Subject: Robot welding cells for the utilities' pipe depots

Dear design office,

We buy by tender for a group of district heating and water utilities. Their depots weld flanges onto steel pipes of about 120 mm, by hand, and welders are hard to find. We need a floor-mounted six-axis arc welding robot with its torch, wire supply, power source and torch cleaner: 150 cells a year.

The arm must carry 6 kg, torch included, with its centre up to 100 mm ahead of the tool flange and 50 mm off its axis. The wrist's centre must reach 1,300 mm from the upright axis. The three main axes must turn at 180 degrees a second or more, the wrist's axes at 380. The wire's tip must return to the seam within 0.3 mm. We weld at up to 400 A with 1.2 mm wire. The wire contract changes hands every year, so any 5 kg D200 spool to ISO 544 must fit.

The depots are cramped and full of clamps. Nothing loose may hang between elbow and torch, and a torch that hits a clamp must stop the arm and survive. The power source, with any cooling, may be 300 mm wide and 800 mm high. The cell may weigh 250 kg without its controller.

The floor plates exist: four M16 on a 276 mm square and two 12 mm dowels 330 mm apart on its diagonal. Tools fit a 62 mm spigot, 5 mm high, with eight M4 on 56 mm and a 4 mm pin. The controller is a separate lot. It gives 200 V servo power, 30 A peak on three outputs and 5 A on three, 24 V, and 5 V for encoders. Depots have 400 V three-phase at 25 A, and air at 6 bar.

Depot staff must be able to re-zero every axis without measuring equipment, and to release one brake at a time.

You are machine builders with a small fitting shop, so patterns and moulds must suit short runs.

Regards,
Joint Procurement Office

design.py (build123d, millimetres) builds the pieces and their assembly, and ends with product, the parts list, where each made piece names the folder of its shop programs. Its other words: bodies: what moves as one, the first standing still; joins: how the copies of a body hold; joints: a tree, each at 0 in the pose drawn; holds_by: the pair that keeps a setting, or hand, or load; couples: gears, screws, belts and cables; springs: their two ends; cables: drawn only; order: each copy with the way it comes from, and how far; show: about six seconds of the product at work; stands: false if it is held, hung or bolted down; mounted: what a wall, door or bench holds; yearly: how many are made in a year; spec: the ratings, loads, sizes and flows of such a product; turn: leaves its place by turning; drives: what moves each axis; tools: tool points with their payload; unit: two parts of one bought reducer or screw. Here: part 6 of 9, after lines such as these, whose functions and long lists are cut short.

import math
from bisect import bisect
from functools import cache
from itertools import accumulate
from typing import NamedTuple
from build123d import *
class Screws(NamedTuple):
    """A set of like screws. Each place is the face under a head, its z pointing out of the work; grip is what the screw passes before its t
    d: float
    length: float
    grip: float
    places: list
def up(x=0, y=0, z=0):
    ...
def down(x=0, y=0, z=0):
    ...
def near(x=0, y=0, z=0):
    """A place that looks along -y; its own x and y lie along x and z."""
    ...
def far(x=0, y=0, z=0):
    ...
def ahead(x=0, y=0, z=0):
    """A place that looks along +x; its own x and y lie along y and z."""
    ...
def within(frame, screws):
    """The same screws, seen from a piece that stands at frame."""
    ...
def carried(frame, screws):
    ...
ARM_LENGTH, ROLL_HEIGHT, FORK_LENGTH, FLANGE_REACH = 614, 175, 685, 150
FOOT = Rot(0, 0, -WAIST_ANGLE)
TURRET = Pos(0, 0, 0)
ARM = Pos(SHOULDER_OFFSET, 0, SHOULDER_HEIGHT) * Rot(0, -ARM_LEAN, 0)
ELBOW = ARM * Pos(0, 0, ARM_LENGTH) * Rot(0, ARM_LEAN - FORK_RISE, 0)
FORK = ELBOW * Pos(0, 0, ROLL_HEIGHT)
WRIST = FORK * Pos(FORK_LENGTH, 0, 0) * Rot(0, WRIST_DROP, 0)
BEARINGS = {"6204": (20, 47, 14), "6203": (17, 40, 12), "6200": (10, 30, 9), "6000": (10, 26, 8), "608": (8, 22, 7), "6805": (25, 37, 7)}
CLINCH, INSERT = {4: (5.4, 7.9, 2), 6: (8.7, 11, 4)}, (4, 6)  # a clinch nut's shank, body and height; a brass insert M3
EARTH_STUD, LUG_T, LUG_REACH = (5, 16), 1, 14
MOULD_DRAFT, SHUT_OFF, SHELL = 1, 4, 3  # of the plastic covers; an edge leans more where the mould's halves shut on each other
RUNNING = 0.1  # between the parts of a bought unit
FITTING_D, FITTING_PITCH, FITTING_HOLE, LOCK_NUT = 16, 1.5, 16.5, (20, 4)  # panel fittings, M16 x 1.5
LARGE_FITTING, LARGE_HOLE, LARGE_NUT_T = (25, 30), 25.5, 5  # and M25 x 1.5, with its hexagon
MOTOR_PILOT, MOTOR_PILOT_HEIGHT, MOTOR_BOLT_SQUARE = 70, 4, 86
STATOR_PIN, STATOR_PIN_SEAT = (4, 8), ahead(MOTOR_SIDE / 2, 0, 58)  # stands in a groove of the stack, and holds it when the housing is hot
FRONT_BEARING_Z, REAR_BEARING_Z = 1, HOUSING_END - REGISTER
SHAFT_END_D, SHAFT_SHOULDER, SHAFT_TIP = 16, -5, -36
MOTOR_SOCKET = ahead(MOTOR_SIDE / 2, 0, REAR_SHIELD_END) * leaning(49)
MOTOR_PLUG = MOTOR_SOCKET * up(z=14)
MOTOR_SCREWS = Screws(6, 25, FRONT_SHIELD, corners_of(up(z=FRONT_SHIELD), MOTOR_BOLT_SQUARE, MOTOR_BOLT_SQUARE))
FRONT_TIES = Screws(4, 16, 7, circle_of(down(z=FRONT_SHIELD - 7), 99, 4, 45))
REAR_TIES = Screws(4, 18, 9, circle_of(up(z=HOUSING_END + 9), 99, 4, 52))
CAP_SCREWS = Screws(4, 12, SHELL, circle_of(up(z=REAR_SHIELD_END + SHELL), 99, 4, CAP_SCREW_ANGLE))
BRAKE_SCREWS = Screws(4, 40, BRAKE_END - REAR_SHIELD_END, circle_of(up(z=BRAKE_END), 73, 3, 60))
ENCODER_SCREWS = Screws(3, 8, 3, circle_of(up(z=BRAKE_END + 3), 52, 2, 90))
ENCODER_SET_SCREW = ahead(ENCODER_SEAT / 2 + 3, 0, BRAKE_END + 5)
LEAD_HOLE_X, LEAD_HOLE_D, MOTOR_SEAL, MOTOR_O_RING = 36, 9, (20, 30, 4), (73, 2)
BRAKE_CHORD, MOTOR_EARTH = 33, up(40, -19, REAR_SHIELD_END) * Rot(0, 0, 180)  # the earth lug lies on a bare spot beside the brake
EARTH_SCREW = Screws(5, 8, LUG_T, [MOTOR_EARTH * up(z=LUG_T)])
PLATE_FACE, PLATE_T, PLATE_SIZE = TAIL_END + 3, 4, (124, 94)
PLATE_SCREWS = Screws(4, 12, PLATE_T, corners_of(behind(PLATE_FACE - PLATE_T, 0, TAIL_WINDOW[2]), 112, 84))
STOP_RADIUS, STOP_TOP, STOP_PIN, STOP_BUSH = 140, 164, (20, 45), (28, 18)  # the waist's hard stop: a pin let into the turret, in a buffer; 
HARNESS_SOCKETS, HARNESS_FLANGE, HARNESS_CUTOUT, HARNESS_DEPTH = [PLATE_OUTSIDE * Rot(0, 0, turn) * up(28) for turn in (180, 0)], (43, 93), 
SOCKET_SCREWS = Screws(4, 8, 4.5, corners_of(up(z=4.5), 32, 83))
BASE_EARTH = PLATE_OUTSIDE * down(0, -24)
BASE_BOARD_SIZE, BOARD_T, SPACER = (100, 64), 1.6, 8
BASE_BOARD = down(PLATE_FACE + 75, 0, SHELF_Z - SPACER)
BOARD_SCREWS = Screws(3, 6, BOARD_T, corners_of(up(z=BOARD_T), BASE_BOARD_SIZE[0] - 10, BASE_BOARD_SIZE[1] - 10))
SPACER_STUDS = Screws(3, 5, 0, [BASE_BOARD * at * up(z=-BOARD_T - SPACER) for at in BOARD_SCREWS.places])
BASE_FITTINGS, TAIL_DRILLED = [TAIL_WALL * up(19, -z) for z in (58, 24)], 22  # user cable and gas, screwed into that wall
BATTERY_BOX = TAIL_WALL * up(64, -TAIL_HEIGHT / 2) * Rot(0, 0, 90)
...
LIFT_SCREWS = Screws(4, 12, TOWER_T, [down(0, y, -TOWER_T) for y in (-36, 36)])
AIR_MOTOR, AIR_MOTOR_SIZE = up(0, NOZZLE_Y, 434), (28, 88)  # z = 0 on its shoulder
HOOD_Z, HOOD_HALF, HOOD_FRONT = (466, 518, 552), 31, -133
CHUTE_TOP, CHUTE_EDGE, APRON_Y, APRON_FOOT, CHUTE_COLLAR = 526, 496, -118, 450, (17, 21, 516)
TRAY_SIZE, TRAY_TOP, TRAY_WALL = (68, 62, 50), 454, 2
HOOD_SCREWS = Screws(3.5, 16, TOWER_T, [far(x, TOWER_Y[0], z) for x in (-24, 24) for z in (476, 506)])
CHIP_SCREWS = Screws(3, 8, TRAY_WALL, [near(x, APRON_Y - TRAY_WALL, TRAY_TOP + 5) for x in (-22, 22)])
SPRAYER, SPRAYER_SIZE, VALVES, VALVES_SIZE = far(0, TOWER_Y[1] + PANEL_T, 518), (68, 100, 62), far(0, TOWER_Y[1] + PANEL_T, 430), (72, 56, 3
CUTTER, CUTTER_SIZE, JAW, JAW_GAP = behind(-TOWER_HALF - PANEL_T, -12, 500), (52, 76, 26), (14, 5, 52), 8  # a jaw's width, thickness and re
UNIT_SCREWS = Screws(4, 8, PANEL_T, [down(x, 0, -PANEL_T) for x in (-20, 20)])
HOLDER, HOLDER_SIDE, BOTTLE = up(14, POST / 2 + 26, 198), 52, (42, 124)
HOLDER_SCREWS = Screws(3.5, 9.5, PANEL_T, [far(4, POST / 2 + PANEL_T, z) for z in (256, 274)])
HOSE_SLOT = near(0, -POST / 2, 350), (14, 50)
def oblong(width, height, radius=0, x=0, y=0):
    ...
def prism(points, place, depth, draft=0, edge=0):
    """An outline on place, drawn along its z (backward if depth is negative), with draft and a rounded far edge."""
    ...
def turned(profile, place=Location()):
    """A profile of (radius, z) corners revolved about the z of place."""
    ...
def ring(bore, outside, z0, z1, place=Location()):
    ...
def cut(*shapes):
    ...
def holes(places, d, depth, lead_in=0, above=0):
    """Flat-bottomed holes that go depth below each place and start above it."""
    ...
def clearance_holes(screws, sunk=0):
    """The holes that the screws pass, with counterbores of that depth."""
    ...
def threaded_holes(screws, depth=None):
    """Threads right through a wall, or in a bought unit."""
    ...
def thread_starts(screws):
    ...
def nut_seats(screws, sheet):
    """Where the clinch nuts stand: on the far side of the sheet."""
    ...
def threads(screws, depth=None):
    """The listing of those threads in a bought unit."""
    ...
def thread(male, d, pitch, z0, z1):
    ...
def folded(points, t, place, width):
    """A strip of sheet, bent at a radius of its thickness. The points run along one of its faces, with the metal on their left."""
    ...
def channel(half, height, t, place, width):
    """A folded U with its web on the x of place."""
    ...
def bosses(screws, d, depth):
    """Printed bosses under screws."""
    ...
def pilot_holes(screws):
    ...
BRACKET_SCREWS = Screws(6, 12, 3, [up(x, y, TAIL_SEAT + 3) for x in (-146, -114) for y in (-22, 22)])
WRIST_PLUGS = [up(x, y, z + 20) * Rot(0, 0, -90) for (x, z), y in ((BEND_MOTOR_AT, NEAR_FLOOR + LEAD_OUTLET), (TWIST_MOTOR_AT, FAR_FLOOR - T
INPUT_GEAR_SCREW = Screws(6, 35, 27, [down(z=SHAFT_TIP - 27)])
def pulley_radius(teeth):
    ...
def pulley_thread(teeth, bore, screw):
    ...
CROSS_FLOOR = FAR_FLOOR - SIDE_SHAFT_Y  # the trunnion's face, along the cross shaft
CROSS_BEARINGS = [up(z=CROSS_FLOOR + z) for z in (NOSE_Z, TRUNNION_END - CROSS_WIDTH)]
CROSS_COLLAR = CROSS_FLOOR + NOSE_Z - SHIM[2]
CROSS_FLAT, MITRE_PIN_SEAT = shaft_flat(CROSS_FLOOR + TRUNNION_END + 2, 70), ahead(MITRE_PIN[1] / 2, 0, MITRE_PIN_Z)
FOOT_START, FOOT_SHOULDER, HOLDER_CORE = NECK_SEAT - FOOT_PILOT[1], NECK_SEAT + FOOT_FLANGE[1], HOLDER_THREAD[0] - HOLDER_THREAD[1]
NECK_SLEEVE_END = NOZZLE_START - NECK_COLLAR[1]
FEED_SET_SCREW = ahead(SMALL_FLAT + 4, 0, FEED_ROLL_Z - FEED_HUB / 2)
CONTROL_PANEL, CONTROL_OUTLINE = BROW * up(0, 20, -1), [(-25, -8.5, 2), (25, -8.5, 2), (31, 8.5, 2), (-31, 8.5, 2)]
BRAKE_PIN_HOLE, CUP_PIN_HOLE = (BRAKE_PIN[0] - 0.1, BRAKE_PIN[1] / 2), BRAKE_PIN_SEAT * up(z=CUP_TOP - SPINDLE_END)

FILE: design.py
def make_hood():
    low, knee, top = HOOD_Z
    gable = lambda inset: [(inset - HOOD_HALF, low), (HOOD_HALF - inset, low), (HOOD_HALF - inset, knee - inset / 3), (14 - inset / 2, top - inset), (inset / 2 - 14, top - inset), (inset - HOOD_HALF, knee - inset / 3)]
    with BuildPart() as hood:
        add(prism(gable(0), near(y=TOWER_FACE), TOWER_FACE - HOOD_FRONT))
        cut(prism(gable(SHELL), near(y=TOWER_FACE), TOWER_FACE - HOOD_FRONT - SHELL))
        cut(*[prism([(HOOD_FRONT, low + 2), (TOWER_FACE, low + 24), (TOWER_FACE, low + 25), (HOOD_FRONT, low + 3)], ahead(side * HOOD_HALF - 0.6), 1.2) for side in (-1, 1)])  # seams
        chute = [(TOWER_FACE, CHUTE_TOP), (APRON_Y, CHUTE_EDGE), (APRON_Y, APRON_FOOT), (APRON_Y + 2, APRON_FOOT), (APRON_Y + 2, CHUTE_EDGE - 1.2), (TOWER_FACE, CHUTE_TOP - 2.4)]
        add(prism(chute, ahead(-HOOD_HALF), 2 * HOOD_HALF) & prism([(x, APRON_FOOT if z == low else z) for x, z in gable(2)], near(y=TOWER_FACE), 60))
        add(ring(0, CHUTE_COLLAR[1], CHUTE_EDGE, CHUTE_COLLAR[2], up(0, NOZZLE_Y)) - prism([(TOWER_FACE, CHUTE_TOP - 1), (APRON_Y, CHUTE_EDGE - 1), (APRON_Y, low), (TOWER_FACE, low)], ahead(-20), 40))
        holes([up(0, NOZZLE_Y, CHUTE_COLLAR[2])], CHUTE_COLLAR[0], 30)
        bosses(HOOD_SCREWS, 9, 12)
        bosses(CHIP_SCREWS, 9, 9)
        pilot_holes(HOOD_SCREWS)
        holes(thread_starts(CHIP_SCREWS), INSERT[0], INSERT[1] + 1.5)
        holes([up(0, NOZZLE_Y, top)], 22, SHELL + 2)
    return hood.part


def make_chip_tray():
    (width, depth, height), wall = TRAY_SIZE, TRAY_WALL
    side = [(APRON_Y, TRAY_TOP - height), (APRON_Y, TRAY_TOP + 10), (HOOD_FRONT - 3, TRAY_TOP + 10), (HOOD_FRONT - 9, TRAY_TOP), (APRON_Y - depth + 4, TRAY_TOP), (APRON_Y - depth, TRAY_TOP - height)]
    room = [(APRON_Y - wall, TRAY_TOP - height + wall), (APRON_Y - wall, TRAY_TOP + 13), (APRON_Y - depth + wall + 5, TRAY_TOP + 13), (APRON_Y - depth + wall, TRAY_TOP - height + wall)]
    with BuildPart() as tray:
        add(prism(side, ahead(-width / 2), width))
        cut(prism(room, ahead(wall - width / 2), width - 2 * wall))
        clearance_holes(CHIP_SCREWS)
    return tray.part


def make_rear_unit(size, cup=False):
    """A bought unit behind the cleaner's head. The sprayer has a cup for the nozzle, with a jet in its floor."""
    width, height, depth = size
    with BuildPart() as unit:
        add(prism(oblong(width, height, 2), up(), depth))
        if cup:
            top = near(0, -height / 2, depth / 2)
            add([ring(0, 34, 0, 24, top), ring(0, 46, 0, 8, top), ring(18, 46, 14, 20, top), prism(oblong(width + 2, 32, 2, 0, 15.5 - height / 2), up(z=4), depth - 3)])
            holes([top * up(z=24)], 22, 40)
            add(turned([(0.5, -16), (4, -16), (4, -10), (1.5, -6), (0.5, -6)], top))
            add([turned([(0, 0), (3.5, 0), (2, 2), (0, 2)], ahead(width / 2 + (y < 0), y, z)) for y, z in ((-34, 20), (-34, 46), (16, 10))])  # the heads of its cover's screws
        threaded_holes(UNIT_SCREWS)
    return unit.part


def cutter_jaw(side, edge):
    """A jaw on the cutter's top; its bevelled edge lies at that x and looks toward the other jaw."""
    (width, thick, reach), top = JAW, CUTTER_SIZE[1] / 2 + RUNNING * (side > 0)
    return prism([(edge, top + thick), (edge + side * 4, top), (edge + side * width, top), (edge + side * width, top + thick)], up(z=4), reach - 4)


def cutter_slide(play, travel=0):
    """The moving jaw's foot, in a tee slot."""
    top, middle = CUTTER_SIZE[1] / 2, CUTTER_SIZE[2] / 2
    tee = [(top + 1, 4 + play), (top - 7 + play, 4 + play), (top - 7 + play, 7 + play), (top - 13 - play, 7 + play)]
    return prism([(y, middle + side * z) for side in (1, -1) for y, z in tee[::side]], ahead(JAW_GAP + 5 - travel), 8 + travel + play)


def make_wire_cutter():
    """With its fixed jaw. The piston and wedge that drive the other stay undrawn."""
    with BuildPart() as cutter:
        add([prism(oblong(*CUTTER_SIZE[:2], 2), up(), CUTTER_SIZE[2]), cutter_jaw(-1, 0)])
        cut(cutter_slide(RUNNING, JAW_GAP + RUNNING))
        threaded_holes(UNIT_SCREWS)
    return cutter.part


def make_cutter_jaw():
    with BuildPart() as jaw:
        add([cutter_jaw(1, JAW_GAP), cutter_slide(0)])
    return jaw.part


def make_bottle_holder():
    half = HOLDER_SIDE / 2
    with BuildPart() as holder:
        add(channel(half, 46, PANEL_T, near(), HOLDER_SIDE - 4 * PANEL_T - 2))
        add(folded([(-half, 86), (-half, 0), (half, 0), (half, 46)], PANEL_T, ahead(), HOLDER_SIDE - 4 * PANEL_T - 2))
        cut(prism(oblong(30, 50, 0, 17, 71), near(y=-half), -PANEL_T), prism(oblong(10, 14, 1, 12, 27), near(y=-half), -PANEL_T))  # beside the post; a window on the fluid
        clearance_holes(within(HOLDER, HOLDER_SCREWS))
    return holder.part


def make_bottle():
    r, height = BOTTLE[0] / 2, BOTTLE[1]
    with BuildPart() as bottle:
        add(turned([(0, 0), (r, 0, 4), (r, height - 18, 8), (12, height - 14), (12, height, 1), (0, height)]))
    return bottle.part


# ================================================================ Where the copies stand: lists of (body, frame)
def on(body, *frames):
    return [(body, frame) for frame in frames]


def at(carriers, *places):
    return [(body, frame * place) for body, frame in carriers for place in places]


BASE_FLOOR, BASE, WAIST, LOWER_ARM, HEAD_LINK = on("base", up()), on("base", FOOT), on("turret", TURRET), on("lower arm", ARM), on("elbow housing", ELBOW)
FOREARM, WRIST_LINK, HAND, TORCH = on("forearm", FORK), on("wrist", WRIST), on("flange", TOOL), on("torch neck", TOOL)
MOTORS = at(WAIST, WAIST_MOTOR, SHOULDER_MOTOR) + at(HEAD_LINK, ELBOW_MOTOR)
ROTORS = [(f"{axis} rotor", frame * ROTOR_TURN) for axis, (_, frame) in zip(("waist", "shoulder", "elbow"), MOTORS)]
WAIST_WHEEL, JOINT_SEATS = on("waist wheel", WHEEL), at(WAIST, SHOULDER_SEAT) + at(HEAD_LINK, ELBOW_SEAT)
ROLL_WHEEL, ROLL_DRIVER = on("roll input", ELBOW * ahead(ROLL_BELT_X, 0, ROLL_HEIGHT)), on("roll rotor", ELBOW * ROLL_MOTOR * up(z=ROLL_BELT_X - ROLL_BACK))
WRIST_MOTORS, BEND_ROTOR, TWIST_ROTOR = at(FOREARM, BEND_MOTOR, TWIST_MOTOR), on("bend rotor", FORK * BEND_MOTOR), on("twist rotor", FORK * TWIST_MOTOR)
WRIST_DRIVERS = at(BEND_ROTOR, up(z=BEND_BELT_Z)) + at(TWIST_ROTOR, up(z=TWIST_BELT_Z))
CROSS, SIDE = on("cross shaft", WRIST * far(0, SIDE_SHAFT_Y)), on("side shaft", WRIST * SIDE_SHAFT)
BEND_WHEEL, TWIST_WHEEL = on("bend input", FORK * BEND_SEAT * up(z=BEND_BELT_Z)), at(CROSS, up(z=CROSS_FLOOR + TWIST_BELT_Z))
FEED, WELD, POST_STAND, CLEAN, ENDS = at(HEAD_LINK, FEEDER), on("base", WELDER), on("base", STAND), on("base", CLEANER), ("rear", "front")
FEED_SHAFTS, LEVER_BODIES, IDLERS, HANDLES, CUPS = [[(f"{end} {role}", ELBOW * FEEDER * place) for end, place in zip(ENDS, places)]
                                                    for role, places in (("feed roll", FEED_MOTORS), ("lever", LEVERS), ("pressure roll", PRESSURE_ROLLS), ("handle", STUDS), ("cup", STUDS))]
DOOR_BODY, LATCH_BODY = on("feeder door", ELBOW * FEEDER), on("door latch", ELBOW * FEEDER * DOOR_LATCH)
COOLER_FLOOR, POWER_FLOOR = at(WELD, TRAYS[0] * up(z=PANEL_T)), at(WELD, TRAYS[2] * up(z=PANEL_T))
SPOOL_AXLE, SPOOL_BODY, REAMER = at(POST_STAND, SPOOL), on("spool", STAND * SPOOL * up(z=SPOOL_Z)), on("reamer", CLEANER * AIR_MOTOR)
EARTH_POINTS = at(BASE, BASE_EARTH) + at(WELD, WELDER_EARTH, TRAYS[2] * TRAY_EARTH)
EARTH_LUGS = at(EARTH_POINTS[:1], up(z=PLATE_T)) + at(EARTH_POINTS[1:], up(z=PANEL_T))
WAIST_CLIPS, ARM_CLIPS = at(BASE, BASE_CLIP) + at(WAIST, TURRET_CLIP), at(WAIST, SHOULDER_CLIP) + at(HEAD_LINK, ELBOW_CLIP)


def rim_nuts(tray):
    return at(WELD, *[seat for screws in (PANEL_SCREWS, REAR_SCREWS, *MASK_SCREWS) for seat in nut_seats(screws, PANEL_T) if abs(seat.position.Z - RIM_Z[tray]) < 1])


def module_nuts(floor, sheets):
    return at(floor, *[seat for screws in MODULE_SCREWS for seat in nut_seats(screws, sheets * PANEL_T)])

PRESSED_IN = {  # the threads in sheet and in plastic, by the copy that takes them
    "Small clinch nut": {
        "Feeder floor-1": at(FEED, *nut_seats(FEEDER_SIDE_SCREWS, FLOOR_T)),
        "Tray-1": rim_nuts(0) + module_nuts(COOLER_FLOOR, 1), "Tray-2": rim_nuts(1) + module_nuts(POWER_FLOOR, 2), "Tray-3": rim_nuts(2), "Tray-4": rim_nuts(3) + at(WELD, *nut_seats(ROOF_SCREWS, PANEL_T)),
        **{f"Cooler panel-{n + 1}": at(at(WELD, vent), *nut_seats(VENT_SCREWS[n], PANEL_T)) for n, vent in enumerate(VENTS)},
        "Box floor-1": at(WELD, *nut_seats(BOX_SCREWS, PANEL_T), *nut_seats(carried(INTERFACE, MODULE_SCREWS[1]), PANEL_T))},
    "Large clinch nut": {"Feeder bracket-1": at(FEED, *nut_seats(CRADLE_SCREWS, BRACKET_T)), "Handle bracket-1": at(WELD, *nut_seats(HANDLE_SCREWS, HANDLE_BRACKET_T)),
                         **{f"{end} bracket-1": at(FEED, *nut_seats(screws, END_BRACKET_T)) for end, screws in zip(("Inlet", "Outlet"), END_BRACKET_SCREWS)},
                         "Plinth-1": at(WELD, *nut_seats(MOUNT_STUDS, PLINTH_T), *nut_seats(FOOT_PLATE_SCREWS, PLINTH_T)),
                         "Clip bracket-1": at(WAIST, *nut_seats(TURRET_CLIP_SCREW, CLIP_BRACKET_T))},
    "Insert": {"Spool cover-1": at(SPOOL_AXLE, *thread_starts(DRUM_SCREWS)), "Reamer hood-1": at(CLEAN, *thread_starts(CHIP_SCREWS))},
}


def seats_of(nut):
    return [seat for seats in PRESSED_IN[nut].values() for seat in seats]

PLACES = {
    # Base and waist
    "Base": BASE,
    "Connector plate": BASE,
    "Board shelf": BASE,
    "Plate screw": at(BASE, *PLATE_SCREWS.places),
    "Earth stud": EARTH_POINTS,
    "Earth lug": EARTH_LUGS,
    "Earth nut": at(EARTH_LUGS, up(z=LUG_T)),
    "Harness socket": at(BASE, *HARNESS_SOCKETS),
    "Socket screw": at(at(BASE, *HARNESS_SOCKETS), *SOCKET_SCREWS.places),
    "User socket": at(BASE, BASE_FITTINGS[0]),
    "Gas union": at(BASE, BASE_FITTINGS[1]),
    "Board spacer": at(BASE, *SPACER_STUDS.places) + at(FEED, *FEEDER_SPACERS.places),
    "Base board": at(BASE, BASE_BOARD),
    "Board screw": at(at(BASE, BASE_BOARD), *BOARD_SCREWS.places),
    "Battery box": at(BASE, BATTERY_BOX),
    "Battery box screw": at(at(BASE, BATTERY_BOX), *BATTERY_SCREWS.places),
    "Guide tube": BASE,
    "Guide screw": at(BASE, *GUIDE_SCREWS.places),
    "Guide O-ring": at(BASE, up(z=sum(GUIDE_GROOVE[1:]) / 2)),
    "Guide seal": at(WAIST, up(z=TURRET_DECK + 4)),
    "Waist carrier": BASE,
    "Waist case": WAIST,
    "Waist sleeve": WAIST_WHEEL,
    "Waist O-ring": at(WAIST, up(z=TURRET_FOOT - O_RING_GROOVE / 2)),
    "Carrier O-ring": at(BASE, up(z=CARRIER_Z + O_RING_GROOVE / 2)),
    "Carrier screw": at(BASE, *CARRIER_SCREWS.places),
    "Waist case screw": at(WAIST, *WAIST_CASE_SCREWS.places),
    "Centre wheel": WAIST_WHEEL,
    "Wheel screw": at(WAIST_WHEEL, *WHEEL_SCREWS.places),
    "Waist pinion": ROTORS[:1],
    "Pinion washer": at(ROTORS[:1], down(z=SHAFT_TIP - 1)),
    "Pinion screw": at(ROTORS[:1], *PINION_SCREW.places),
    "Turret": WAIST,
    "Stop bush": at(WAIST, STOP_SEAT * up(z=1)),
    "Stop pin": at(WAIST, STOP_SEAT * up(z=-STOP_DEPTH)),
    # The three main motors
    "Front shield": MOTORS,
    "Motor housing": MOTORS,
    "Rear shield": MOTORS,
    "Motor cap": MOTORS,
    "Stator": MOTORS,
    "Stator pin": at(MOTORS, STATOR_PIN_SEAT * down()),
    "Rotor": ROTORS,
    "Motor shaft": ROTORS,
    "Key": ROTORS,
    "Front bearing outer ring": at(MOTORS, up(z=FRONT_BEARING_Z)),
    "Front bearing inner ring": at(ROTORS, up(z=FRONT_BEARING_Z)),
    "Rear bearing outer ring": at(MOTORS, up(z=REAR_BEARING_Z)),
    "Rear bearing inner ring": at(ROTORS, up(z=REAR_BEARING_Z)),
    "Preload spring": at(MOTORS, up(z=REAR_BEARING_Z + BEARINGS["6203"][2])),
    "Motor seal": at(MOTORS, up(z=-MOTOR_PILOT_HEIGHT)),
    "Brake": MOTORS,
    "Motor earth lug": at(MOTORS, MOTOR_EARTH),
    "Motor earth screw": at(MOTORS, *EARTH_SCREW.places),
    "Brake disc": ROTORS,
    "Encoder": MOTORS,
    "Encoder disc": ROTORS,
    "Encoder set screw": at(ROTORS, ENCODER_SET_SCREW),
    "Front tie screw": at(MOTORS, *FRONT_TIES.places),
    "Rear tie screw": at(MOTORS, *REAR_TIES.places),
    "Brake screw": at(MOTORS, *BRAKE_SCREWS.places),
    "Encoder screw": at(MOTORS, *ENCODER_SCREWS.places),
    "Motor cap screw": at(MOTORS, *CAP_SCREWS.places),
    "Motor socket": at(MOTORS, MOTOR_SOCKET),
    "Motor lock nut": at(MOTORS, MOTOR_SOCKET * down(z=-SHELL)),
    "Motor plug": at(MOTORS[:2], MOTOR_PLUG) + at(MOTORS[2:], MOTOR_PLUG * Rot(0, 0, -90)),
    "Motor O-ring": at(MOTORS, up(z=O_RING_GROOVE / 2)),
    "Motor screw": at(MOTORS, *MOTOR_SCREWS.places),
    # Shoulder, lower arm and elbow
    "Joint case": JOINT_SEATS,
    "Joint output": at(LOWER_ARM, *ARM_SEATS),
    "Joint input gear": ROTORS[1:],
    "Input gear screw": at(ROTORS[1:], *INPUT_GEAR_SCREW.places),
    "Joint O-ring": at(JOINT_SEATS, up(z=O_RING_GROOVE / 2)),
    "Output O-ring": at(at(LOWER_ARM, *ARM_SEATS), up(z=OUTPUT_FACE - O_RING_GROOVE / 2)),
    "Case screw": at(JOINT_SEATS, *CASE_SCREWS.places),
    "Output screw": at(at(LOWER_ARM, *ARM_SEATS), *OUTPUT_SCREWS.places),
    "Lower arm": LOWER_ARM,
    "Grease plug": at(WAIST, *WAIST_PLUGS.places) + at(MOTORS[1:], *GREASE_INLET.places) + at(LOWER_ARM, *GREASE_PLUGS.places) + at(at(WRIST_LINK, ahead()), *WRIST_PLUG.places),
    "Window cover": at(LOWER_ARM, *WINDOW_SEATS),
    "Grommet": at(LOWER_ARM, *WINDOW_SEATS),
    "Hose clip": at(at(LOWER_ARM, *WINDOW_SEATS), up(z=-1.5 - GROMMET_NECK[1])),
    "Window screw": at(at(LOWER_ARM, *WINDOW_SEATS), *WINDOW_SCREWS.places),
    "Hose sleeve": at(LOWER_ARM, *SLEEVES),
    "Sleeve clamp": at(LOWER_ARM, *CLAMPS),
    "Clamp screw": at(LOWER_ARM, *CLAMP_SCREWS.places),
    "Elbow housing": HEAD_LINK,
    "Chamber gland": at(HEAD_LINK, *CHAMBER_GLANDS),
    # Roll drive
    "Roll case": at(HEAD_LINK, ROLL_SEAT),
    "Roll output": at(FOREARM, ahead(ROLL_SEAT_X)),
    "Roll wave generator": on("roll input", ELBOW * ROLL_SEAT),
    "Roll tube": at(FOREARM, ahead(ROLL_SEAT_X)),
    "Roll case screw": at(HEAD_LINK, *ROLL_CASE_SCREWS.places),
    "Roll pulley": ROLL_WHEEL,
    "Roll pulley screw": at(ROLL_WHEEL, ahead(ROLL_SLEEVE[1] / 2 + 5, 0, BELT_WIDTH / 2)),
    "Roll motor pulley": ROLL_DRIVER,
    "Roll motor pulley screw": at(ROLL_DRIVER, ahead(ROLL_SHAFT / 2 - 0.5 + 12, 0, BELT_WIDTH / 2)),
    "Roll belt": at(HEAD_LINK, ROLL_MOTOR * up(z=ROLL_BELT_X - ROLL_BACK)),
    "Roll cover": HEAD_LINK,
    "Roll cover screw": at(HEAD_LINK, *ROLL_COVER_SCREWS.places),
    "Roll motor plate": HEAD_LINK,
    "Roll plate washer": at(at(HEAD_LINK, *ROLL_PLATE_SCREWS.places), up(z=-ROLL_WASHER[2])),
    "Roll plate screw": at(HEAD_LINK, *ROLL_PLATE_SCREWS.places),
    "Roll motor": at(HEAD_LINK, ROLL_MOTOR),
    "Roll motor shaft": on("roll rotor", ELBOW * ROLL_MOTOR),
    "Roll motor screw": at(at(HEAD_LINK, ROLL_MOTOR), *ROLL_MOTOR_SCREWS.places),
    "Servo plug": at(HEAD_LINK, ROLL_PLUG) + at(FOREARM, *WRIST_PLUGS),
    "Manifold": at(HEAD_LINK, MANIFOLD),
    "Manifold screw": at(at(HEAD_LINK, MANIFOLD), *MANIFOLD_SCREWS.places),
    # Forearm
    "Fork": FOREARM,
    "Fork screw": at(FOREARM, *FORK_SCREWS.places),
    "Belt cover": at(FOREARM, near(y=NEAR_FACE)),
    "Far cover": at(FOREARM, near(y=FAR_FACE + BELT_COVER_T)),
    "Belt cover screw": at(FOREARM, *NEAR_COVER_SCREWS.places, *FAR_COVER_SCREWS.places),
    "Wrist cap": at(FOREARM, NEAR_CAP, FAR_CAP),
    "Wrist cap screw": at(at(FOREARM, NEAR_CAP, FAR_CAP), *CAP_RING.places),
    "Motor plate": WRIST_MOTORS,
    "Motor plate screw": at(WRIST_MOTORS, *MOTOR_PLATE_SCREWS.places),
    "Wrist motor screw": at(WRIST_MOTORS, *SMALL_MOTOR_SCREWS.places),
    "Bend motor": WRIST_MOTORS[:1],
    "Bend motor shaft": BEND_ROTOR,
    "Twist motor": WRIST_MOTORS[1:],
    "Twist motor shaft": TWIST_ROTOR,
    "Motor pulley": WRIST_DRIVERS,
    "Bend pulley": BEND_WHEEL,
    "Twist pulley": TWIST_WHEEL,
    "Pulley screw": at(WRIST_DRIVERS + BEND_WHEEL + TWIST_WHEEL, ahead(SMALL_FLAT + 8, 0, BELT_WIDTH / 2)),
    "Bend belt": at(WRIST_MOTORS[:1], up(z=BEND_BELT_Z)),
    "Twist belt": at(WRIST_MOTORS[1:], up(z=TWIST_BELT_Z)),
    "Bend case": at(FOREARM, BEND_SEAT),
    "Bend output": at(WRIST_LINK, near(y=NEAR_FLOOR)),
    "Bend wave generator": on("bend input", FORK * BEND_SEAT),
    "Bend case screw": at(FOREARM, *BEND_CASE_SCREWS.places),
    "Wrist screw": at(WRIST_LINK, *WRIST_SCREWS.places),
    "Trunnion": at(FOREARM, TRUNNION_SEAT),
    "Trunnion screw": at(FOREARM, *TRUNNION_SCREWS.places),
    "Trunnion bearing outer ring": at(at(WRIST_LINK, far()), up(z=WRIST_FAR - BEARINGS["6805"][2])),
    "Trunnion bearing inner ring": at(at(FOREARM, far(FORK_LENGTH)), up(z=WRIST_FAR - BEARINGS["6805"][2])),
    # Wrist and flange
    "Wrist body": WRIST_LINK,
    "Cross shaft": CROSS,
    "Mitre shim": at(CROSS, up(z=CROSS_COLLAR)),
    "Cross bearing outer ring": at(at(FOREARM, far(FORK_LENGTH, SIDE_SHAFT_Y)), *CROSS_BEARINGS),
    "Cross bearing inner ring": at(CROSS, *CROSS_BEARINGS),
    "Side shaft": SIDE,
    "Side front bearing outer ring": at(at(WRIST_LINK, SIDE_SHAFT), up(z=GEAR_FLOOR - BEARINGS["6000"][2])),
    "Side front bearing inner ring": at(SIDE, up(z=GEAR_FLOOR - BEARINGS["6000"][2])),
    "Side rear bearing outer ring": at(at(WRIST_LINK, SIDE_SHAFT), up(z=SIDE_REAR_BEARING_X)),
    "Side rear bearing inner ring": at(SIDE, up(z=SIDE_REAR_BEARING_X)),
    "Side shaft clip": at(SIDE, up(z=CLIP_X - CLIP[2])),
    "Retainer screw": at(WRIST_LINK, *RETAINER_SCREWS.places),
    "Mitre gear": CROSS + SIDE,
    "Mitre pin": at(CROSS + SIDE, MITRE_PIN_SEAT * down()),
    "Flange housing": at(WRIST_LINK, ahead()),
    "Housing screw": at(at(WRIST_LINK, ahead()), *HOUSING_SCREWS.places),
    "Flange bearing outer ring": at(WRIST_LINK, ahead(FLANGE_BEARING_X)),
    "Flange bearing inner ring": at(HAND, up(z=FLANGE_BEARING_X)),
    "Flange seal": at(WRIST_LINK, ahead(HOUSING_FRONT - FLANGE_SEAL[2])),
    "Tool flange": HAND,
    "Flange gear": HAND,
    "Flange gear screw": at(HAND, *FLANGE_GEAR_SCREWS.places),
    "Flange liner": HAND,
    "Liner seal": at(WRIST_LINK, ahead(GEAR_FLOOR - LINER_SEAL[2])),
    # Harness clamps
    "Base standoff": at(BASE, *BASE_STANDOFF.places),
    "Turret standoff": at(WAIST, *TURRET_STANDOFF.places),
    "Elbow standoff": at(HEAD_LINK, *ELBOW_STANDOFF.places),
    "Clip bracket": WAIST,
    "Clip bracket screw": at(WAIST, *CLIP_BRACKET_SCREWS.places),
    "Waist clip": WAIST_CLIPS,
    "Arm clip": ARM_CLIPS,
    "Clip screw": at(WAIST_CLIPS + ARM_CLIPS, up(z=CLIP_BAND)),
    "Prong clip": at(FOREARM, *PRONG_CLIPS),
    "Prong clip screw": at(FOREARM, *PRONG_CLIP_SCREWS.places),
    # Torch
    "Tool pin": at(HAND, TOOL_PIN * up(z=-7)),
    "Torch adapter": HAND,
    "Tool screw": at(HAND, *TOOL_SCREWS.places),
    "Torch pin": at(at(HAND, *TORCH_PINS[:2]) + at(TORCH, TORCH_PINS[2]), up(z=-TORCH_PIN[1] / 2)),
    "Torch mount": HAND,
    "Mount screw": at(at(HAND, *MOUNT_SET_SCREWS), up(z=5)),
    "Collision sensor": HAND,
    "Sensor core": TORCH,
    "Sensor screw": at(HAND, *SENSOR_SCREWS.places),
    "Neck holder": TORCH,
    "Neck": TORCH,
    "Neck insulation": TORCH,
    "Conductor tube": TORCH,
    "Baffle tube": TORCH,
    "Core tube": TORCH,
    "Neck foot": TORCH,
    "Foot bush": at(TORCH, up(z=FOOT_START)),
    "Neck plug": TORCH,
    "Plug O-ring": at(TORCH, *[up(z=z) for z in PLUG_GROOVES]),
    "Neck sleeve": at(TORCH, TIP),
    "Tip bush": at(TORCH, TIP * down(z=NECK_SLEEVE_END)),
    "Cable coupling": TORCH,
    "Coupling screw": at(TORCH, *COUPLING_SCREWS.places),
    "Tip holder": at(TORCH, TIP),
    "Contact tip": at(TORCH, TIP),
    "Gas nozzle": at(TORCH, TIP),
    "Torch sleeve": FOREARM,
    # Wire feeder
    "Feeder bracket": HEAD_LINK,
    "Bracket screw": at(HEAD_LINK, *BRACKET_SCREWS.places),
    "Feeder cradle": FEED,
    "Cradle screw": at(FEED, *CRADLE_SCREWS.places),
    "Feeder floor": FEED,
    "Feeder case": FEED,
    "Feeder side screw": at(FEED, *FEEDER_SIDE_SCREWS.places),
    "Keypad": at(FEED, *KEYPADS),
    "Feeder door": at(DOOR_BODY, DOOR),
    "Hinge pin": at(at(FEED, *HINGE_PINS), up(z=-HINGE_PIN[1])),
    "Door latch": at(DOOR_BODY, DOOR_LATCH),
    "Latch cam": LATCH_BODY,
    "Latch nut": at(DOOR_BODY, DOOR_LATCH),
    "Feeder board": at(FEED, FEEDER_BOARD),
    "Feeder board screw": at(at(FEED, FEEDER_BOARD), *FEEDER_BOARD_SCREWS.places),
    "Wire inlet": at(FEED, WIRE_INLET),
    "Gas valve": at(FEED, REAR_FITTINGS[0] * down(z=-SHELL)),
    "Control socket": at(FEED, *REAR_FITTINGS[1:], SENSOR_SOCKET) + at(WELD, *WELDER_FITTINGS[:2]),
    "Weld socket": at(WELD, *POWER_FITTINGS[:2]),

    "Angled weld socket": at(FEED, WELD_INLET),
    "Torch connector": at(FEED, TORCH_CONNECTOR),
    "Feeder lock nut": at(at(FEED, *REAR_FITTINGS[1:], SENSOR_SOCKET), down(z=-SHELL)) + at(at(FEED, *LIVE_FITTINGS), down(z=-END_BRACKET_T)),
    "Valve nut": at(FEED, REAR_FITTINGS[0]),
    "Inlet bracket": FEED,
    "Outlet bracket": FEED,
    "End bracket screw": at(FEED, *END_BRACKET_SCREWS[0].places, *END_BRACKET_SCREWS[1].places),
    "Drive insulator": FEED,
    "Insulator screw": at(FEED, *INSULATOR_SCREWS.places),
    "Insulator nut": at(at(FEED, *INSULATOR_SCREWS.places), down(z=-INSULATOR_SCREWS.grip)),
    "Drive plate": FEED,
    "Drive plate screw": at(FEED, *DRIVE_SCREWS.places),
    "Centre guide": at(FEED, near(y=DRIVE_FACE)),
    "Wire guide": at(FEED, *WIRE_GUIDES),
    "Feed motor": at(FEED, *FEED_MOTORS),
    "Feed motor shaft": FEED_SHAFTS,
    "Feed motor screw": at(at(FEED, *FEED_MOTORS), *FEED_MOTOR_SCREWS.places),
    "Feed roll": FEED_SHAFTS,
    "Feed roll screw": at(FEED_SHAFTS, FEED_SET_SCREW),
    "Rear lever": LEVER_BODIES[:1],
    "Front lever": LEVER_BODIES[1:],
    "Pivot screw": at(FEED, PIVOT),
    "Lever stop pin": at(FEED, LEVER_STOP * up(z=-DRIVE_T)),
    "Roll stud": [(lever, frame) for (lever, _), (_, frame) in zip(LEVER_BODIES, IDLERS)],
    "Pressure roll": IDLERS,
    "Pressure stud": HANDLES,
    "Eye pin": at(at(FEED, *EYE_PINS), up(z=-EYE_PIN[1])),
    "Thrust cup": at(CUPS, up(z=LEVER_TAIL[1])),
    "Pressure spring": at(HANDLES, up(z=SPRING_FOOT)),
    "Pressure knob": at(HANDLES, up(z=SPRING_FOOT + SPRING_LENGTH - KNOB_SKIRT)),
    # Power source
    "Plinth": WELD,
    "Foot plate": at(WELD, *FOOT_PLATES),
    "Foot plate screw": at(WELD, *FOOT_PLATE_SCREWS.places),
    "Rubber mount": at(WELD, *MOUNT_STUDS.places),
    "Mount bolt": at(WELD, *FOOT_SCREWS.places),
    "Tray": at(WELD, *TRAYS),
    "Stack screw": at(WELD, *STACK_SCREWS.places),
    "Stack nut": at(at(WELD, *STACK_SCREWS.places), down(z=-STACK_SCREWS.grip)),
    "Cooler panel": at(WELD, ahead(TRAY_HALF[0]), ahead(-SIDE_X)),
    "Power panel": at(WELD, ahead(TRAY_HALF[0]), ahead(-SIDE_X)),
    "Panel screw": at(WELD, *PANEL_SCREWS.places),
    "Toothed washer": at(at(WELD, *PANEL_SCREWS.places, *REAR_SCREWS.places), up(z=-TOOTHED_WASHER[2])),
    "Vent": at(WELD, VENTS[0]),
    "Far vent": at(WELD, VENTS[1]),
    "Vent screw": at(WELD, *[vent * place for vent, screws in zip(VENTS, VENT_SCREWS) for place in screws.places]),
    "Rear panel": WELD,
    "Rear screw": at(WELD, *REAR_SCREWS.places),
    "Coolant coupling": at(WELD, *WELDER_FITTINGS[2:]),
    "Flow switch": at(WELD, FLOW_SWITCH),
    "Mains gland": at(WELD, POWER_FITTINGS[2]),
    "Mains switch": at(WELD, SWITCH),
    "Switch screw": at(at(WELD, SWITCH), *SWITCH_SCREWS.places),
    "Welder lock nut": at(at(WELD, *WELDER_FITTINGS[:3]), down(z=-PANEL_T)),
    "Large lock nut": at(at(WELD, *POWER_FITTINGS), down(z=-PANEL_T)),
    "Fan": at(WELD, *FANS),
    "Fan screw": at(WELD, *SINK_SCREWS.places, *FAN_SCREWS.places),
    "Fan nut": at(at(WELD, *FAN_SCREWS.places), down(z=-FAN_GRIP)),
    "Bulkhead": WELD,
    "Inverter": POWER_FLOOR,
    "Transformer": POWER_FLOOR,
    "Choke": POWER_FLOOR,
    "Coolant tank": at(WELD, TANK),
    "Tank cheek": at(WELD, TANK, TANK * Rot(0, 0, 180)),
    "Tank screw": at(COOLER_FLOOR, *TANK_SCREWS.places),
    "Tank nipple": at(at(WELD, TANK), *TANK_PORTS),
    "Coolant pump": COOLER_FLOOR,
    "Radiator": COOLER_FLOOR,
    "Module screw": at(COOLER_FLOOR, *MODULE_SCREWS[1].places, *MODULE_SCREWS[2].places) + at(POWER_FLOOR, *[place for screws in MODULE_SCREWS for place in screws.places]),
    "Cooler mask": WELD,
    "Power mask": WELD,
    "Control panel": at(WELD, CONTROL_PANEL),
    "Deck grommet": at(WELD, up(*TRAY_PORT[:2], POWER_Z - PANEL_T)),
    "Roof grommet": at(WELD, *[up(*TRAY_PORT[:2], z - PANEL_T) for z in (ROOF_Z, BOX_Z)]),
    "Mask screw": at(WELD, *MASK_SCREWS[0].places, *MASK_SCREWS[1].places),
    "Priming key": at(WELD, PRIMING_KEY),
    "Filler sleeve": at(WELD, FILLER),
    "Filler cap": at(WELD, FILLER),
    "Handle": WELD,
    "Handle screw": at(WELD, *HANDLE_SCREWS.places),
    "Handle washer": at(at(WELD, *HANDLE_SCREWS.places), up(z=-HANDLE_WASHER[2])),
    "Handle sleeve": at(at(WELD, *HANDLE_SEATS), down()),
    "Handle bracket": WELD,
    "Handle tie screw": at(WELD, *HANDLE_TIES.places),
    "Handle tie nut": at(at(WELD, *HANDLE_TIES.places), down(z=-HANDLE_TIES.grip)),
    "Roof": WELD,
    "Roof spacer": at(at(WELD, *ROOF_SCREWS.places), up(z=-ROOF_SCREWS.grip)),
    "Box floor": WELD,
    "Roof screw": at(WELD, *ROOF_SCREWS.places),
    "Robot interface": at(WELD, INTERFACE),
    "Interface screw": at(at(WELD, INTERFACE), *MODULE_SCREWS[1].places),
    "Interface hood": WELD,
    "Hood screw": at(WELD, *BOX_SCREWS.places),
    # Spool stand
    "Stand foot": POST_STAND,
    "Stand post": POST_STAND,
    "Post cap": at(POST_STAND, POST_AXIS * up(z=STAND_HEIGHT)),
    "Stand mast": POST_STAND,
    "Mast screw": at(POST_STAND, *MAST_SCREWS.places),
    "Conduit socket": at(POST_STAND, CONDUIT_SOCKET),
    "Conduit bush": at(POST_STAND, CONDUIT_SEAT),
    "Conduit washer": at(POST_STAND, CONDUIT_SEAT * down(z=-MAST_T)),
    "Conduit nut": at(POST_STAND, CONDUIT_SEAT * down(z=-MAST_T - CONDUIT_BUSH[3])),
    "Spool cover": SPOOL_AXLE,
    "Spool lid": SPOOL_AXLE,
    "Lid screw": at(SPOOL_AXLE, *DRUM_SCREWS.places),
    "Spindle": SPOOL_AXLE,
    "Spindle screw": at(SPOOL_AXLE, *SPINDLE_SCREW.places),
    "Spool": SPOOL_BODY,
    "Brake felt": at(SPOOL_AXLE, up(z=CUP_FACE - FELT[2])),
    "Brake cup": SPOOL_AXLE,
    "Brake pin": at(SPOOL_AXLE, BRAKE_PIN_SEAT * up(z=-BRAKE_PIN_HOLE[1])),
    "Brake spring": at(SPOOL_AXLE, up(z=CUP_FLOOR)),
    "Brake washer": at(SPOOL_AXLE, up(z=CUP_FLOOR + BRAKE_SPRING[2])),
    "Brake nut": at(SPOOL_AXLE, up(z=CUP_FLOOR + BRAKE_SPRING[2] + BRAKE_WASHER[2])),
    # Torch cleaner
    "Cleaner foot": CLEAN,
    "Cleaner post": CLEAN,
    "Slot grommet": at(CLEAN, HOSE_SLOT[0]),
    "Brace": at(CLEAN, *[Rot(0, 0, 45 + 90 * k) for k in range(4)]),
    "Head floor": at(CLEAN, TOWER_PLATES[0]),
    "Head lid": at(CLEAN, TOWER_PLATES[1]),
    "Face plate": CLEAN,
    "Face screw": at(at(CLEAN, *TOWER_PLATES), *FACE_SCREWS.places),
    "Jacket": CLEAN,
    "Side cover": CLEAN,
    "Jacket screw": at(at(CLEAN, *TOWER_PLATES), *JACKET_SCREWS.places),
    "Clamp yoke": CLEAN,
    "Yoke screw": at(CLEAN, *YOKE_SCREWS.places),
    "Clamp cylinder": at(CLEAN, CLAMP_CYLINDER),
    "Clamp rod": on("clamp rod", CLEANER * CLAMP_CYLINDER),
    "Cylinder screw": at(at(CLEAN, CLAMP_CYLINDER), *CYLINDER_SCREWS.places),
    "Lift body": at(CLEAN, LIFT),
    "Lift carriage": on("lift carriage", CLEANER * LIFT),
    "Lift screw": at(at(CLEAN, LIFT), *LIFT_SCREWS.places),
    "Air motor": on("lift carriage", CLEANER * AIR_MOTOR),
    "Air motor spindle": REAMER,
    "Reamer": REAMER,
    "Reamer hood": CLEAN,
    "Reamer hood screw": at(CLEAN, *HOOD_SCREWS.places),
    "Chip tray": CLEAN,
    "Chip tray screw": at(CLEAN, *CHIP_SCREWS.places),
    "Sprayer": at(CLEAN, SPRAYER),
    "Valve block": at(CLEAN, VALVES),
    "Wire cutter": at(CLEAN, CUTTER),
    "Cutter jaw": on("cutter jaw", CLEANER * CUTTER),
    "Unit screw": at(at(CLEAN, SPRAYER, VALVES, CUTTER), *UNIT_SCREWS.places),
    "Bottle holder": at(CLEAN, HOLDER),
    "Holder screw": at(CLEAN, *HOLDER_SCREWS.places),
    "Bottle": at(CLEAN, HOLDER * up(z=PANEL_T)),
    # Threads in sheet and plastic
    "Small clinch nut": seats_of("Small clinch nut"),
    "Large clinch nut": seats_of("Large clinch nut"),
    "Insert": seats_of("Insert"),
}


def placed(name, piece):
    return [frame * piece for _, frame in PLACES[name]]


# ================================================================ Materials, finishes and bought parts
IRON, CAST_ALUMINIUM, BAR_ALUMINIUM, PLATE_ALUMINIUM, NYLON = "ductile iron", "aluminium A356", "aluminium 6061-T6", "aluminium 5052-H32", "PA12"
SHEET, PLATE_STEEL, TURNING_STEEL, SHAFT_STEEL, GEAR_STEEL = "steel DC01", "mild steel S235", "free-cutting steel 11SMnPb30", "alloy steel 42CrMo4", "case-hardening steel 16MnCr5"
ROBOT_BLACK, BLACK_PAINT, ORANGE_PAINT, BLACK_PLASTIC, ORANGE_PLASTIC = "#27282b paint", "#1e1e20 paint", "#e2672e paint", "#232325 plastic", "#e8681f plastic"
HOUSING_PLASTIC, ROBOT_PLASTIC = "PC-ABS V0", "#27282b plastic"
STAINLESS, BRASS = "stainless steel 304", "brass C360"
STEEL, ZINC, BLACKENED, BLACK_ANODISED = "steel", "zinc steel", "blackened steel", "#202124 anodised"

WAIST_REDUCER = f"hollow cycloidal reducer with main bearings, {WAIST_REDUCTION}:1, 490 Nm, 1225 Nm peak"
JOINT_REDUCER = f"cycloidal reducer with main bearings, {JOINT_RATIO}:1, 620 Nm, 1550 Nm peak"
ROLL_REDUCER = f"hollow strain wave reducer with crossed rollers, {ROLL_REDUCTION}:1, 76 Nm, 216 Nm peak"
BEND_REDUCER = f"strain wave reducer with crossed rollers, {BEND_REDUCTION}:1, 22 Nm, 56 Nm peak"
MOTOR_KIT = "frameless servo motor 88 x 56, 200 V 1.5 kW, 0.5 Nm/A, 4.8 Nm, 14 Nm peak, 6000 rpm"
BRAKE, ENCODER = "spring-applied brake 24 V 18 W, 8 Nm", "absolute multi-turn encoder, 20 bit, 5 V"
ROLL_SERVO = "servo motor 60 mm with brake and encoder, 200 V 200 W, 0.64 Nm, 1.9 Nm peak, 6000 rpm"
BEND_SERVO = "servo motor 40 mm with brake and encoder, 200 V 100 W, 0.32 Nm, 0.95 Nm peak, 6500 rpm"
TWIST_SERVO = f"geared servo motor 40 mm, {TWIST_GEARHEAD}:1, 5 arcmin, with brake and encoder, 200 V 100 W, 2.9 Nm, 8 Nm peak, 650 rpm"
FEED_GEAR_MOTOR, TRACK_ROLLER = "planetary gear motor 36 mm with encoder, insulated from its case for 1 kV, 24 V 30 W, 1 Nm, 250 rpm", "track roller 30 x 12 on an M6 stud"
SHORT_CYLINDER, SLIDE_CYLINDER = f"short-stroke air cylinder {CLAMP_BORE} x {CLAMP_STROKE}, 6 bar", f"guided twin air cylinder 8 x {LIFT_STROKE}, 6 bar"
REAMING_MOTOR = "geared air motor, 6 bar, 2 Nm, 650 rpm"  # its nose thread is left-handed, so that reaming tightens it
CROSSED_ROLLER = "crossed roller bearing {} x {} x {}".format(*FLANGE_BEARING)
COLLISION_SENSOR = f"torch collision sensor 62 x 26 with a sprung neck seat M30 x 1.5, 24 V break contact: trips at 5 Nm and 1 degree, gives way {CRASH_ANGLE} degrees"
LAMINATE, QUARTER_TURN, WIRE_CUTTER = "phenolic laminate", "quarter-turn latch M10 x 1 with wing and detents", "wire cutter to 1.6 mm: air cylinder 25 x 36, 6 bar, which shuts a hardened jaw by a wedge, 1.2 kN"


def made(material, finish, *planned, **more):
    return {"material": material, "finish": finish, **({"threads": list(planned)} if planned else {}), **more}


def bought(name, finish, grams, *tapped, **more):
    return {"bought": name, "finish": finish, "grams": grams, **({"threads": list(tapped)} if tapped else {}), **more}


def standard(name, finish=BLACKENED):
    return {"bought": name, "finish": finish}


def screw(norm, screws, finish=BLACKENED):
    return standard(f"{norm} {'M' * (norm != 'TAPPING')}{screws.d:g}x{screws.length:g}", finish)


def fitting(name, finish, grams):
    return bought(name, finish, grams, thread(True, FITTING_D, FITTING_PITCH, 0, -10))


def large_fitting(name, finish, grams):
    return bought(name, finish, grams, thread(True, LARGE_FITTING[0], FITTING_PITCH, 0, -10))


def seal(size, grams):
    return bought("lip seal {} x {} x {}, FKM".format(*size), "brown rubber", grams, material="rubber FKM")


def grommet(size, sheet, grams):
    return bought("rubber grommet {} x {} x {}".format(*size, sheet), "black rubber", grams, material="rubber")


def cable_clip(bundle, size, grams):
    return bought("rubber-lined P-clip DIN 3016, {} x {}, for M{}".format(bundle, *size), ZINC, grams)


def standoff(length):
    return bought(f"hexagon pillar M6 x {length}, male-female, steel", ZINC, round(1.1 * length), thread(True, 6, 1, 0, -STANDOFF[1]), thread(False, 6, 1, length, length - STANDOFF[2]))


def neck_bush(collar_d):
    return bought("flanged bush {} x {} x {}, collar {}, PEEK".format(*NECK_BUSH, collar_d), "brown plastic", 1)


def o_ring(size):
    return standard("ORING {}x{}".format(*size), "black rubber")


def pulley(teeth, bore, set_screw):
    return bought(f"timing pulley HTD 3M, {teeth} teeth, bore {bore}", "aluminium", round(0.032 * math.pi * (pulley_radius(teeth) ** 2 - bore ** 2 / 4)), *pulley_thread(teeth, bore, set_screw))


def belt(pulleys, reach):
    teeth = round(2 * math.hypot(*reach) / BELT_PITCH + sum(pulleys) / 2 + (pulleys[1] - pulleys[0]) ** 2 * BELT_PITCH / (4 * math.pi ** 2 * math.hypot(*reach)))
    return bought(f"timing belt HTD {teeth * BELT_PITCH}-3M-{BELT_WIDTH}", "black rubber", round(0.07 * teeth), material="rubber")


LOCK_NUT_CARD = bought("lock nut M16 x 1.5", "nickel", 5, thread(False, FITTING_D, FITTING_PITCH, 0, LOCK_NUT[1]))
PIECES = {
    # Base and waist
    "Base": made(IRON, ROBOT_BLACK),
    "Connector plate": made(SHEET, ZINC),
    "Board shelf": made(SHEET, ZINC),
    "Plate screw": screw("ISO4762", PLATE_SCREWS),
    "Earth stud": standard("STUD M{}x{}".format(*EARTH_STUD), ZINC),
    "Earth lug": bought("toothed ring terminal M5, for 4 mm2", "nickel", 1),
    "Earth nut": standard("ISO4032 M5", ZINC),
    "Harness socket": bought("heavy-duty panel housing, size 10B, with lever and keyed crimp modules: 12 power contacts for 400 V 16 A, 35 A peak, 25 signal contacts and earth", "grey paint", 230),
    "Socket screw": screw("ISO4762", SOCKET_SCREWS),
    "User socket": fitting("circular panel socket M16, 19 poles", "nickel", 35),
    "Gas union": fitting("screw-in union M16, Rc 3/8 to 8 mm tube", "brass", 45),
    "Board spacer": bought("insulating hexagon spacer M3 x 8, male-female, polyamide", BLACK_PLASTIC, 0.3, thread(True, 3, 0.5, 0, -SPACER_STUDS.length), thread(False, 3, 0.5, SPACER, SPACER - 6)),
    "Base board": made("FR4", "green plastic"),
    "Board screw": screw("ISO4762", BOARD_SCREWS),
    "Battery box": bought("battery box with a snap lid and a lithium D cell, 3.6 V 19 Ah", BLACK_PLASTIC, 140),
    "Battery box screw": screw("ISO4762", BATTERY_SCREWS),
    "Guide tube": made(TURNING_STEEL, BLACKENED),
    "Guide screw": screw("ISO4762", GUIDE_SCREWS),
    "Guide O-ring": o_ring(GUIDE_O_RING),
    "Guide seal": seal(GUIDE_SEAL, 14),
    "Waist carrier": bought(WAIST_REDUCER, STEEL, 7400, *threads(CARRIER_SCREWS)),
    "Waist case": bought(WAIST_REDUCER, BLACKENED, 5700),
    "Waist sleeve": bought(WAIST_REDUCER, STEEL, 1500, *threads(WHEEL_SCREWS)),
    "Waist O-ring": o_ring(WAIST_O_RING),
    "Carrier O-ring": o_ring(CARRIER_O_RING),
    "Carrier screw": screw("ISO4762", CARRIER_SCREWS),
    "Waist case screw": screw("ISO4762", WAIST_CASE_SCREWS),
    "Centre wheel": made(GEAR_STEEL, STEEL),
    "Wheel screw": screw("ISO4762", WHEEL_SCREWS),
    "Waist pinion": made(GEAR_STEEL, STEEL),
    "Pinion washer": bought("hardened shaft end washer 6.6 x 22 x 3", BLACKENED, 8),
    "Pinion screw": screw("ISO4762", PINION_SCREW),
    "Turret": made(IRON, ROBOT_BLACK),
    "Stop bush": bought("polyurethane buffer {} x {} x {}, 90 Shore A".format(STOP_PIN[0], *STOP_BUSH), "black rubber", 7, material="TPU"),
    "Stop pin": bought("dowel pin ISO 2338 {} m6 x {}".format(*STOP_PIN), STEEL, 110),
    # The three main motors
    "Front shield": made(BAR_ALUMINIUM, BLACK_ANODISED),
    "Motor housing": made(BAR_ALUMINIUM, ROBOT_BLACK),
    "Rear shield": made(BAR_ALUMINIUM, BLACK_ANODISED),
    "Motor cap": made("PA6-GF30", ROBOT_PLASTIC),
    "Stator": bought(MOTOR_KIT, "copper", 1900),
    "Stator pin": standard("ISO2338 {}x{}".format(*STATOR_PIN)),
    "Rotor": bought(MOTOR_KIT, STEEL, 640),
    "Motor shaft": made(SHAFT_STEEL, STEEL),
    "Key": bought("parallel key DIN 6885 A 5 x 5 x 22", STEEL, 4),
    "Front bearing outer ring": standard("BEARING 6204", STEEL),
    "Front bearing inner ring": standard("BEARING 6204", STEEL),
    "Rear bearing outer ring": standard("BEARING 6203", STEEL),
    "Rear bearing inner ring": standard("BEARING 6203", STEEL),
    "Preload spring": bought("wave spring washer for a 6203 bearing, 3.3 free, 150 N at 2", BLACKENED, 2),
    "Motor seal": seal(MOTOR_SEAL, 4),
    "Brake": bought(BRAKE, ZINC, 850, *threads(ENCODER_SCREWS)),
    "Motor earth lug": bought("toothed ring terminal M5, for 1.5 mm2", "nickel", 1),
    "Motor earth screw": screw("ISO4762", EARTH_SCREW, ZINC),
    "Brake disc": bought(BRAKE, "brown plastic", 70),
    "Encoder": bought(ENCODER, "grey plastic", 55),
    "Encoder disc": bought(ENCODER, STEEL, 15, *threads(Screws(3, 3, 0, [ENCODER_SET_SCREW]), 3)),
    "Encoder set screw": standard("ISO4026 M3x3"),
    "Front tie screw": screw("ISO4762", FRONT_TIES),
    "Rear tie screw": screw("ISO4762", REAR_TIES),
    "Brake screw": screw("ISO4762", BRAKE_SCREWS),
    "Encoder screw": screw("ISO4762", ENCODER_SCREWS),
    "Motor cap screw": screw("ISO4762", CAP_SCREWS),
    "Motor socket": fitting("hybrid servo socket M16, 400 V 15 A, 35 A peak, 4 + 2 + 6 poles", "nickel", 30),
    "Motor lock nut": LOCK_NUT_CARD,
    "Motor plug": bought("angled hybrid servo plug, keyed, 400 V 15 A, 35 A peak", BLACK_PLASTIC, 40),
    "Motor O-ring": o_ring(MOTOR_O_RING),
    "Motor screw": screw("ISO4762", MOTOR_SCREWS),
    # Shoulder, lower arm and elbow
    "Joint case": bought(JOINT_REDUCER, BLACKENED, 3300),
    "Joint output": bought(JOINT_REDUCER, STEEL, 5350, *threads(OUTPUT_SCREWS)),
    "Joint input gear": bought(JOINT_REDUCER, STEEL, 250),
    "Input gear screw": screw("ISO4762", INPUT_GEAR_SCREW),
    "Joint O-ring": o_ring(JOINT_O_RING),
    "Output O-ring": o_ring(OUTPUT_O_RING),
    "Case screw": screw("ISO4762", CASE_SCREWS),
    "Output screw": screw("ISO4762", OUTPUT_SCREWS, ZINC),
    "Lower arm": made(CAST_ALUMINIUM, ROBOT_BLACK),
    "Grease plug": screw("ISO4026", GREASE_PLUGS, ROBOT_BLACK),
    "Window cover": made(SHEET, ROBOT_BLACK),
    "Grommet": bought("slit rubber cable sleeve {} x {} x {}, with a neck".format(*GROMMET, COVER_T), "black rubber", 9, material="rubber"),
    "Hose clip": bought("worm-drive hose clip DIN 3017, 20 to 32 x 9", "stainless steel", 14),
    "Window screw": screw("ISO7380", WINDOW_SCREWS),
    "Hose sleeve": bought("corrugated conduit NW 34", ROBOT_BLACK, 60, material="PA6"),
    "Sleeve clamp": bought("double saddle clip 2 x 40, stainless", "stainless steel", 40),
    "Clamp screw": screw("ISO4762", CLAMP_SCREWS, ZINC),
    "Elbow housing": made(CAST_ALUMINIUM, ROBOT_BLACK),
    "Chamber gland": fitting("cable gland M16 x 1.5 with a blanking pin", "nickel", 22),
    # Roll drive
    "Roll case": bought(ROLL_REDUCER, BLACKENED, 1700),

    "Roll output": bought(ROLL_REDUCER, STEEL, 1300, *threads(within(ahead(ROLL_SEAT_X), FORK_SCREWS))),
    "Roll wave generator": bought(ROLL_REDUCER, STEEL, 500),
    "Roll tube": made("acetal (POM)", BLACK_PLASTIC),
    "Roll case screw": screw("ISO4762", ROLL_CASE_SCREWS),
    "Roll pulley": pulley(ROLL_PULLEYS[1], ROLL_SLEEVE[1], 4),
    "Roll pulley screw": standard("ISO4026 M4x5"),
    "Roll motor pulley": pulley(ROLL_PULLEYS[0], ROLL_SHAFT, 4),
    "Roll motor pulley screw": standard("ISO4026 M4x12"),
    "Roll belt": belt(ROLL_PULLEYS, ROLL_REACH),
    "Roll cover": made(PLATE_ALUMINIUM, ROBOT_BLACK),
    "Roll cover screw": screw("ISO4762", ROLL_COVER_SCREWS),
    "Roll motor plate": made(PLATE_ALUMINIUM, ROBOT_BLACK),
    "Roll plate washer": standard("ISO7089 M4"),
    "Roll plate screw": screw("ISO4762", ROLL_PLATE_SCREWS),
    "Roll motor": bought(ROLL_SERVO, ROBOT_BLACK, 1150),
    "Roll motor shaft": bought(ROLL_SERVO, STEEL, 250),
    "Roll motor screw": screw("ISO4762", ROLL_MOTOR_SCREWS),
    "Servo plug": bought("angled hybrid servo plug, keyed, 250 V 5 A", BLACK_PLASTIC, 15),
    "Manifold": bought("junction block for the control lead and two coolant hoses", BLACK_PLASTIC, 320),
    "Manifold screw": screw("ISO4762", MANIFOLD_SCREWS),
    # Forearm
    "Fork": made(CAST_ALUMINIUM, ROBOT_BLACK),
    "Fork screw": screw("ISO4762", FORK_SCREWS),
    "Belt cover": made(PLATE_ALUMINIUM, ROBOT_BLACK),
    "Far cover": made(PLATE_ALUMINIUM, ROBOT_BLACK),
    "Belt cover screw": screw("ISO7380", NEAR_COVER_SCREWS, ZINC),
    "Wrist cap": made(PLATE_ALUMINIUM, ROBOT_BLACK),
    "Wrist cap screw": screw("ISO10642", CAP_RING),
    "Motor plate": made(PLATE_STEEL, ZINC),
    "Motor plate screw": screw("ISO4762", MOTOR_PLATE_SCREWS),
    "Wrist motor screw": screw("ISO7380", SMALL_MOTOR_SCREWS),
    "Bend motor": bought(BEND_SERVO, ROBOT_BLACK, 560, *threads(SMALL_MOTOR_SCREWS, 7)),
    "Bend motor shaft": bought(BEND_SERVO, STEEL, 90),
    "Twist motor": bought(TWIST_SERVO, ROBOT_BLACK, 850, *threads(SMALL_MOTOR_SCREWS, 7)),
    "Twist motor shaft": bought(TWIST_SERVO, STEEL, 130),
    "Motor pulley": pulley(BEND_PULLEYS[0], SMALL_SHAFT, 4),
    "Bend pulley": pulley(BEND_PULLEYS[1], SMALL_SHAFT, 4),
    "Twist pulley": pulley(TWIST_PULLEYS[1], SMALL_SHAFT, 4),
    "Pulley screw": standard("ISO4026 M4x8"),
    "Bend belt": belt(BEND_PULLEYS, BEND_REACH),
    "Twist belt": belt(TWIST_PULLEYS, TWIST_REACH),
    "Bend case": bought(BEND_REDUCER, BLACKENED, 230),
    "Bend output": bought(BEND_REDUCER, STEEL, 230),
    "Bend wave generator": bought(BEND_REDUCER, STEEL, 50),
    "Bend case screw": screw("ISO4762", BEND_CASE_SCREWS),
    "Wrist screw": screw("ISO4762", WRIST_SCREWS),
    "Trunnion": made(SHAFT_STEEL, STEEL),
    "Trunnion screw": screw("ISO7380", TRUNNION_SCREWS),
    "Trunnion bearing outer ring": standard("BEARING 6805", STEEL),
    "Trunnion bearing inner ring": standard("BEARING 6805", STEEL),
    # Wrist and flange
    "Wrist body": made(CAST_ALUMINIUM, ROBOT_BLACK),
    "Cross shaft": made(SHAFT_STEEL, STEEL),
    "Mitre shim": bought("shim {} x {} x {}, chosen in steps of 0.02".format(*SHIM), STEEL, 0.2),
    "Cross bearing outer ring": standard("BEARING 608", STEEL),
    "Cross bearing inner ring": standard("BEARING 608", STEEL),
    "Side shaft": made(GEAR_STEEL, STEEL),
    "Side front bearing outer ring": standard("BEARING 6000", STEEL),
    "Side front bearing inner ring": standard("BEARING 6000", STEEL),
    "Side rear bearing outer ring": standard("BEARING 608", STEEL),
    "Side rear bearing inner ring": standard("BEARING 608", STEEL),
    "Side shaft clip": standard(f"DIN6799 {CLIP[0]}"),
    "Retainer screw": screw("ISO7380", RETAINER_SCREWS),
    "Mitre gear": bought("lapped mitre gear, module 1, 20 teeth, hardened, bore 8, with a pin hole", STEEL, 16),
    "Mitre pin": standard("ISO2338 {}x{}".format(*MITRE_PIN)),
    "Flange housing": made(BAR_ALUMINIUM, ROBOT_BLACK),
    "Housing screw": screw("ISO4762", HOUSING_SCREWS),
    "Flange bearing outer ring": bought(CROSSED_ROLLER, STEEL, 50),
    "Flange bearing inner ring": bought(CROSSED_ROLLER, STEEL, 45),
    "Flange seal": seal(FLANGE_SEAL, 12),
    "Tool flange": made(SHAFT_STEEL, BLACKENED),
    "Flange gear": made(GEAR_STEEL, STEEL),
    "Flange gear screw": screw("ISO4762", FLANGE_GEAR_SCREWS),
    "Flange liner": made(TURNING_STEEL, BLACKENED),
    "Liner seal": seal(LINER_SEAL, 5),
    # Harness clamps
    "Base standoff": standoff(SHORT_STANDOFF),
    "Turret standoff": standoff(LONG_STANDOFF),
    "Elbow standoff": standoff(SHORT_STANDOFF),
    "Clip bracket": made(PLATE_STEEL, ZINC),
    "Clip bracket screw": screw("ISO4762", CLIP_BRACKET_SCREWS),
    "Waist clip": cable_clip(WAIST_BUNDLE, LARGE_CLIP, 26),
    "Arm clip": cable_clip(ARM_BUNDLE, LARGE_CLIP, 20),
    "Clip screw": screw("ISO4762", CLIP_SCREWS),
    "Prong clip": cable_clip(WRIST_LEAD_D, SMALL_CLIP, 3),
    "Prong clip screw": screw("ISO4762", PRONG_CLIP_SCREWS),
    # Torch
    "Tool pin": standard("ISO2338 4x12"),
    "Torch adapter": made(LAMINATE, "#c9c9c6 plastic"),  # a pale, glass-cloth grade
    "Tool screw": screw("ISO4762", TOOL_SCREWS),
    "Torch pin": standard("ISO2338 {}x{}".format(*TORCH_PIN)),
    "Torch mount": made(BAR_ALUMINIUM, BLACK_ANODISED),
    "Mount screw": standard("ISO4026 M5x5"),
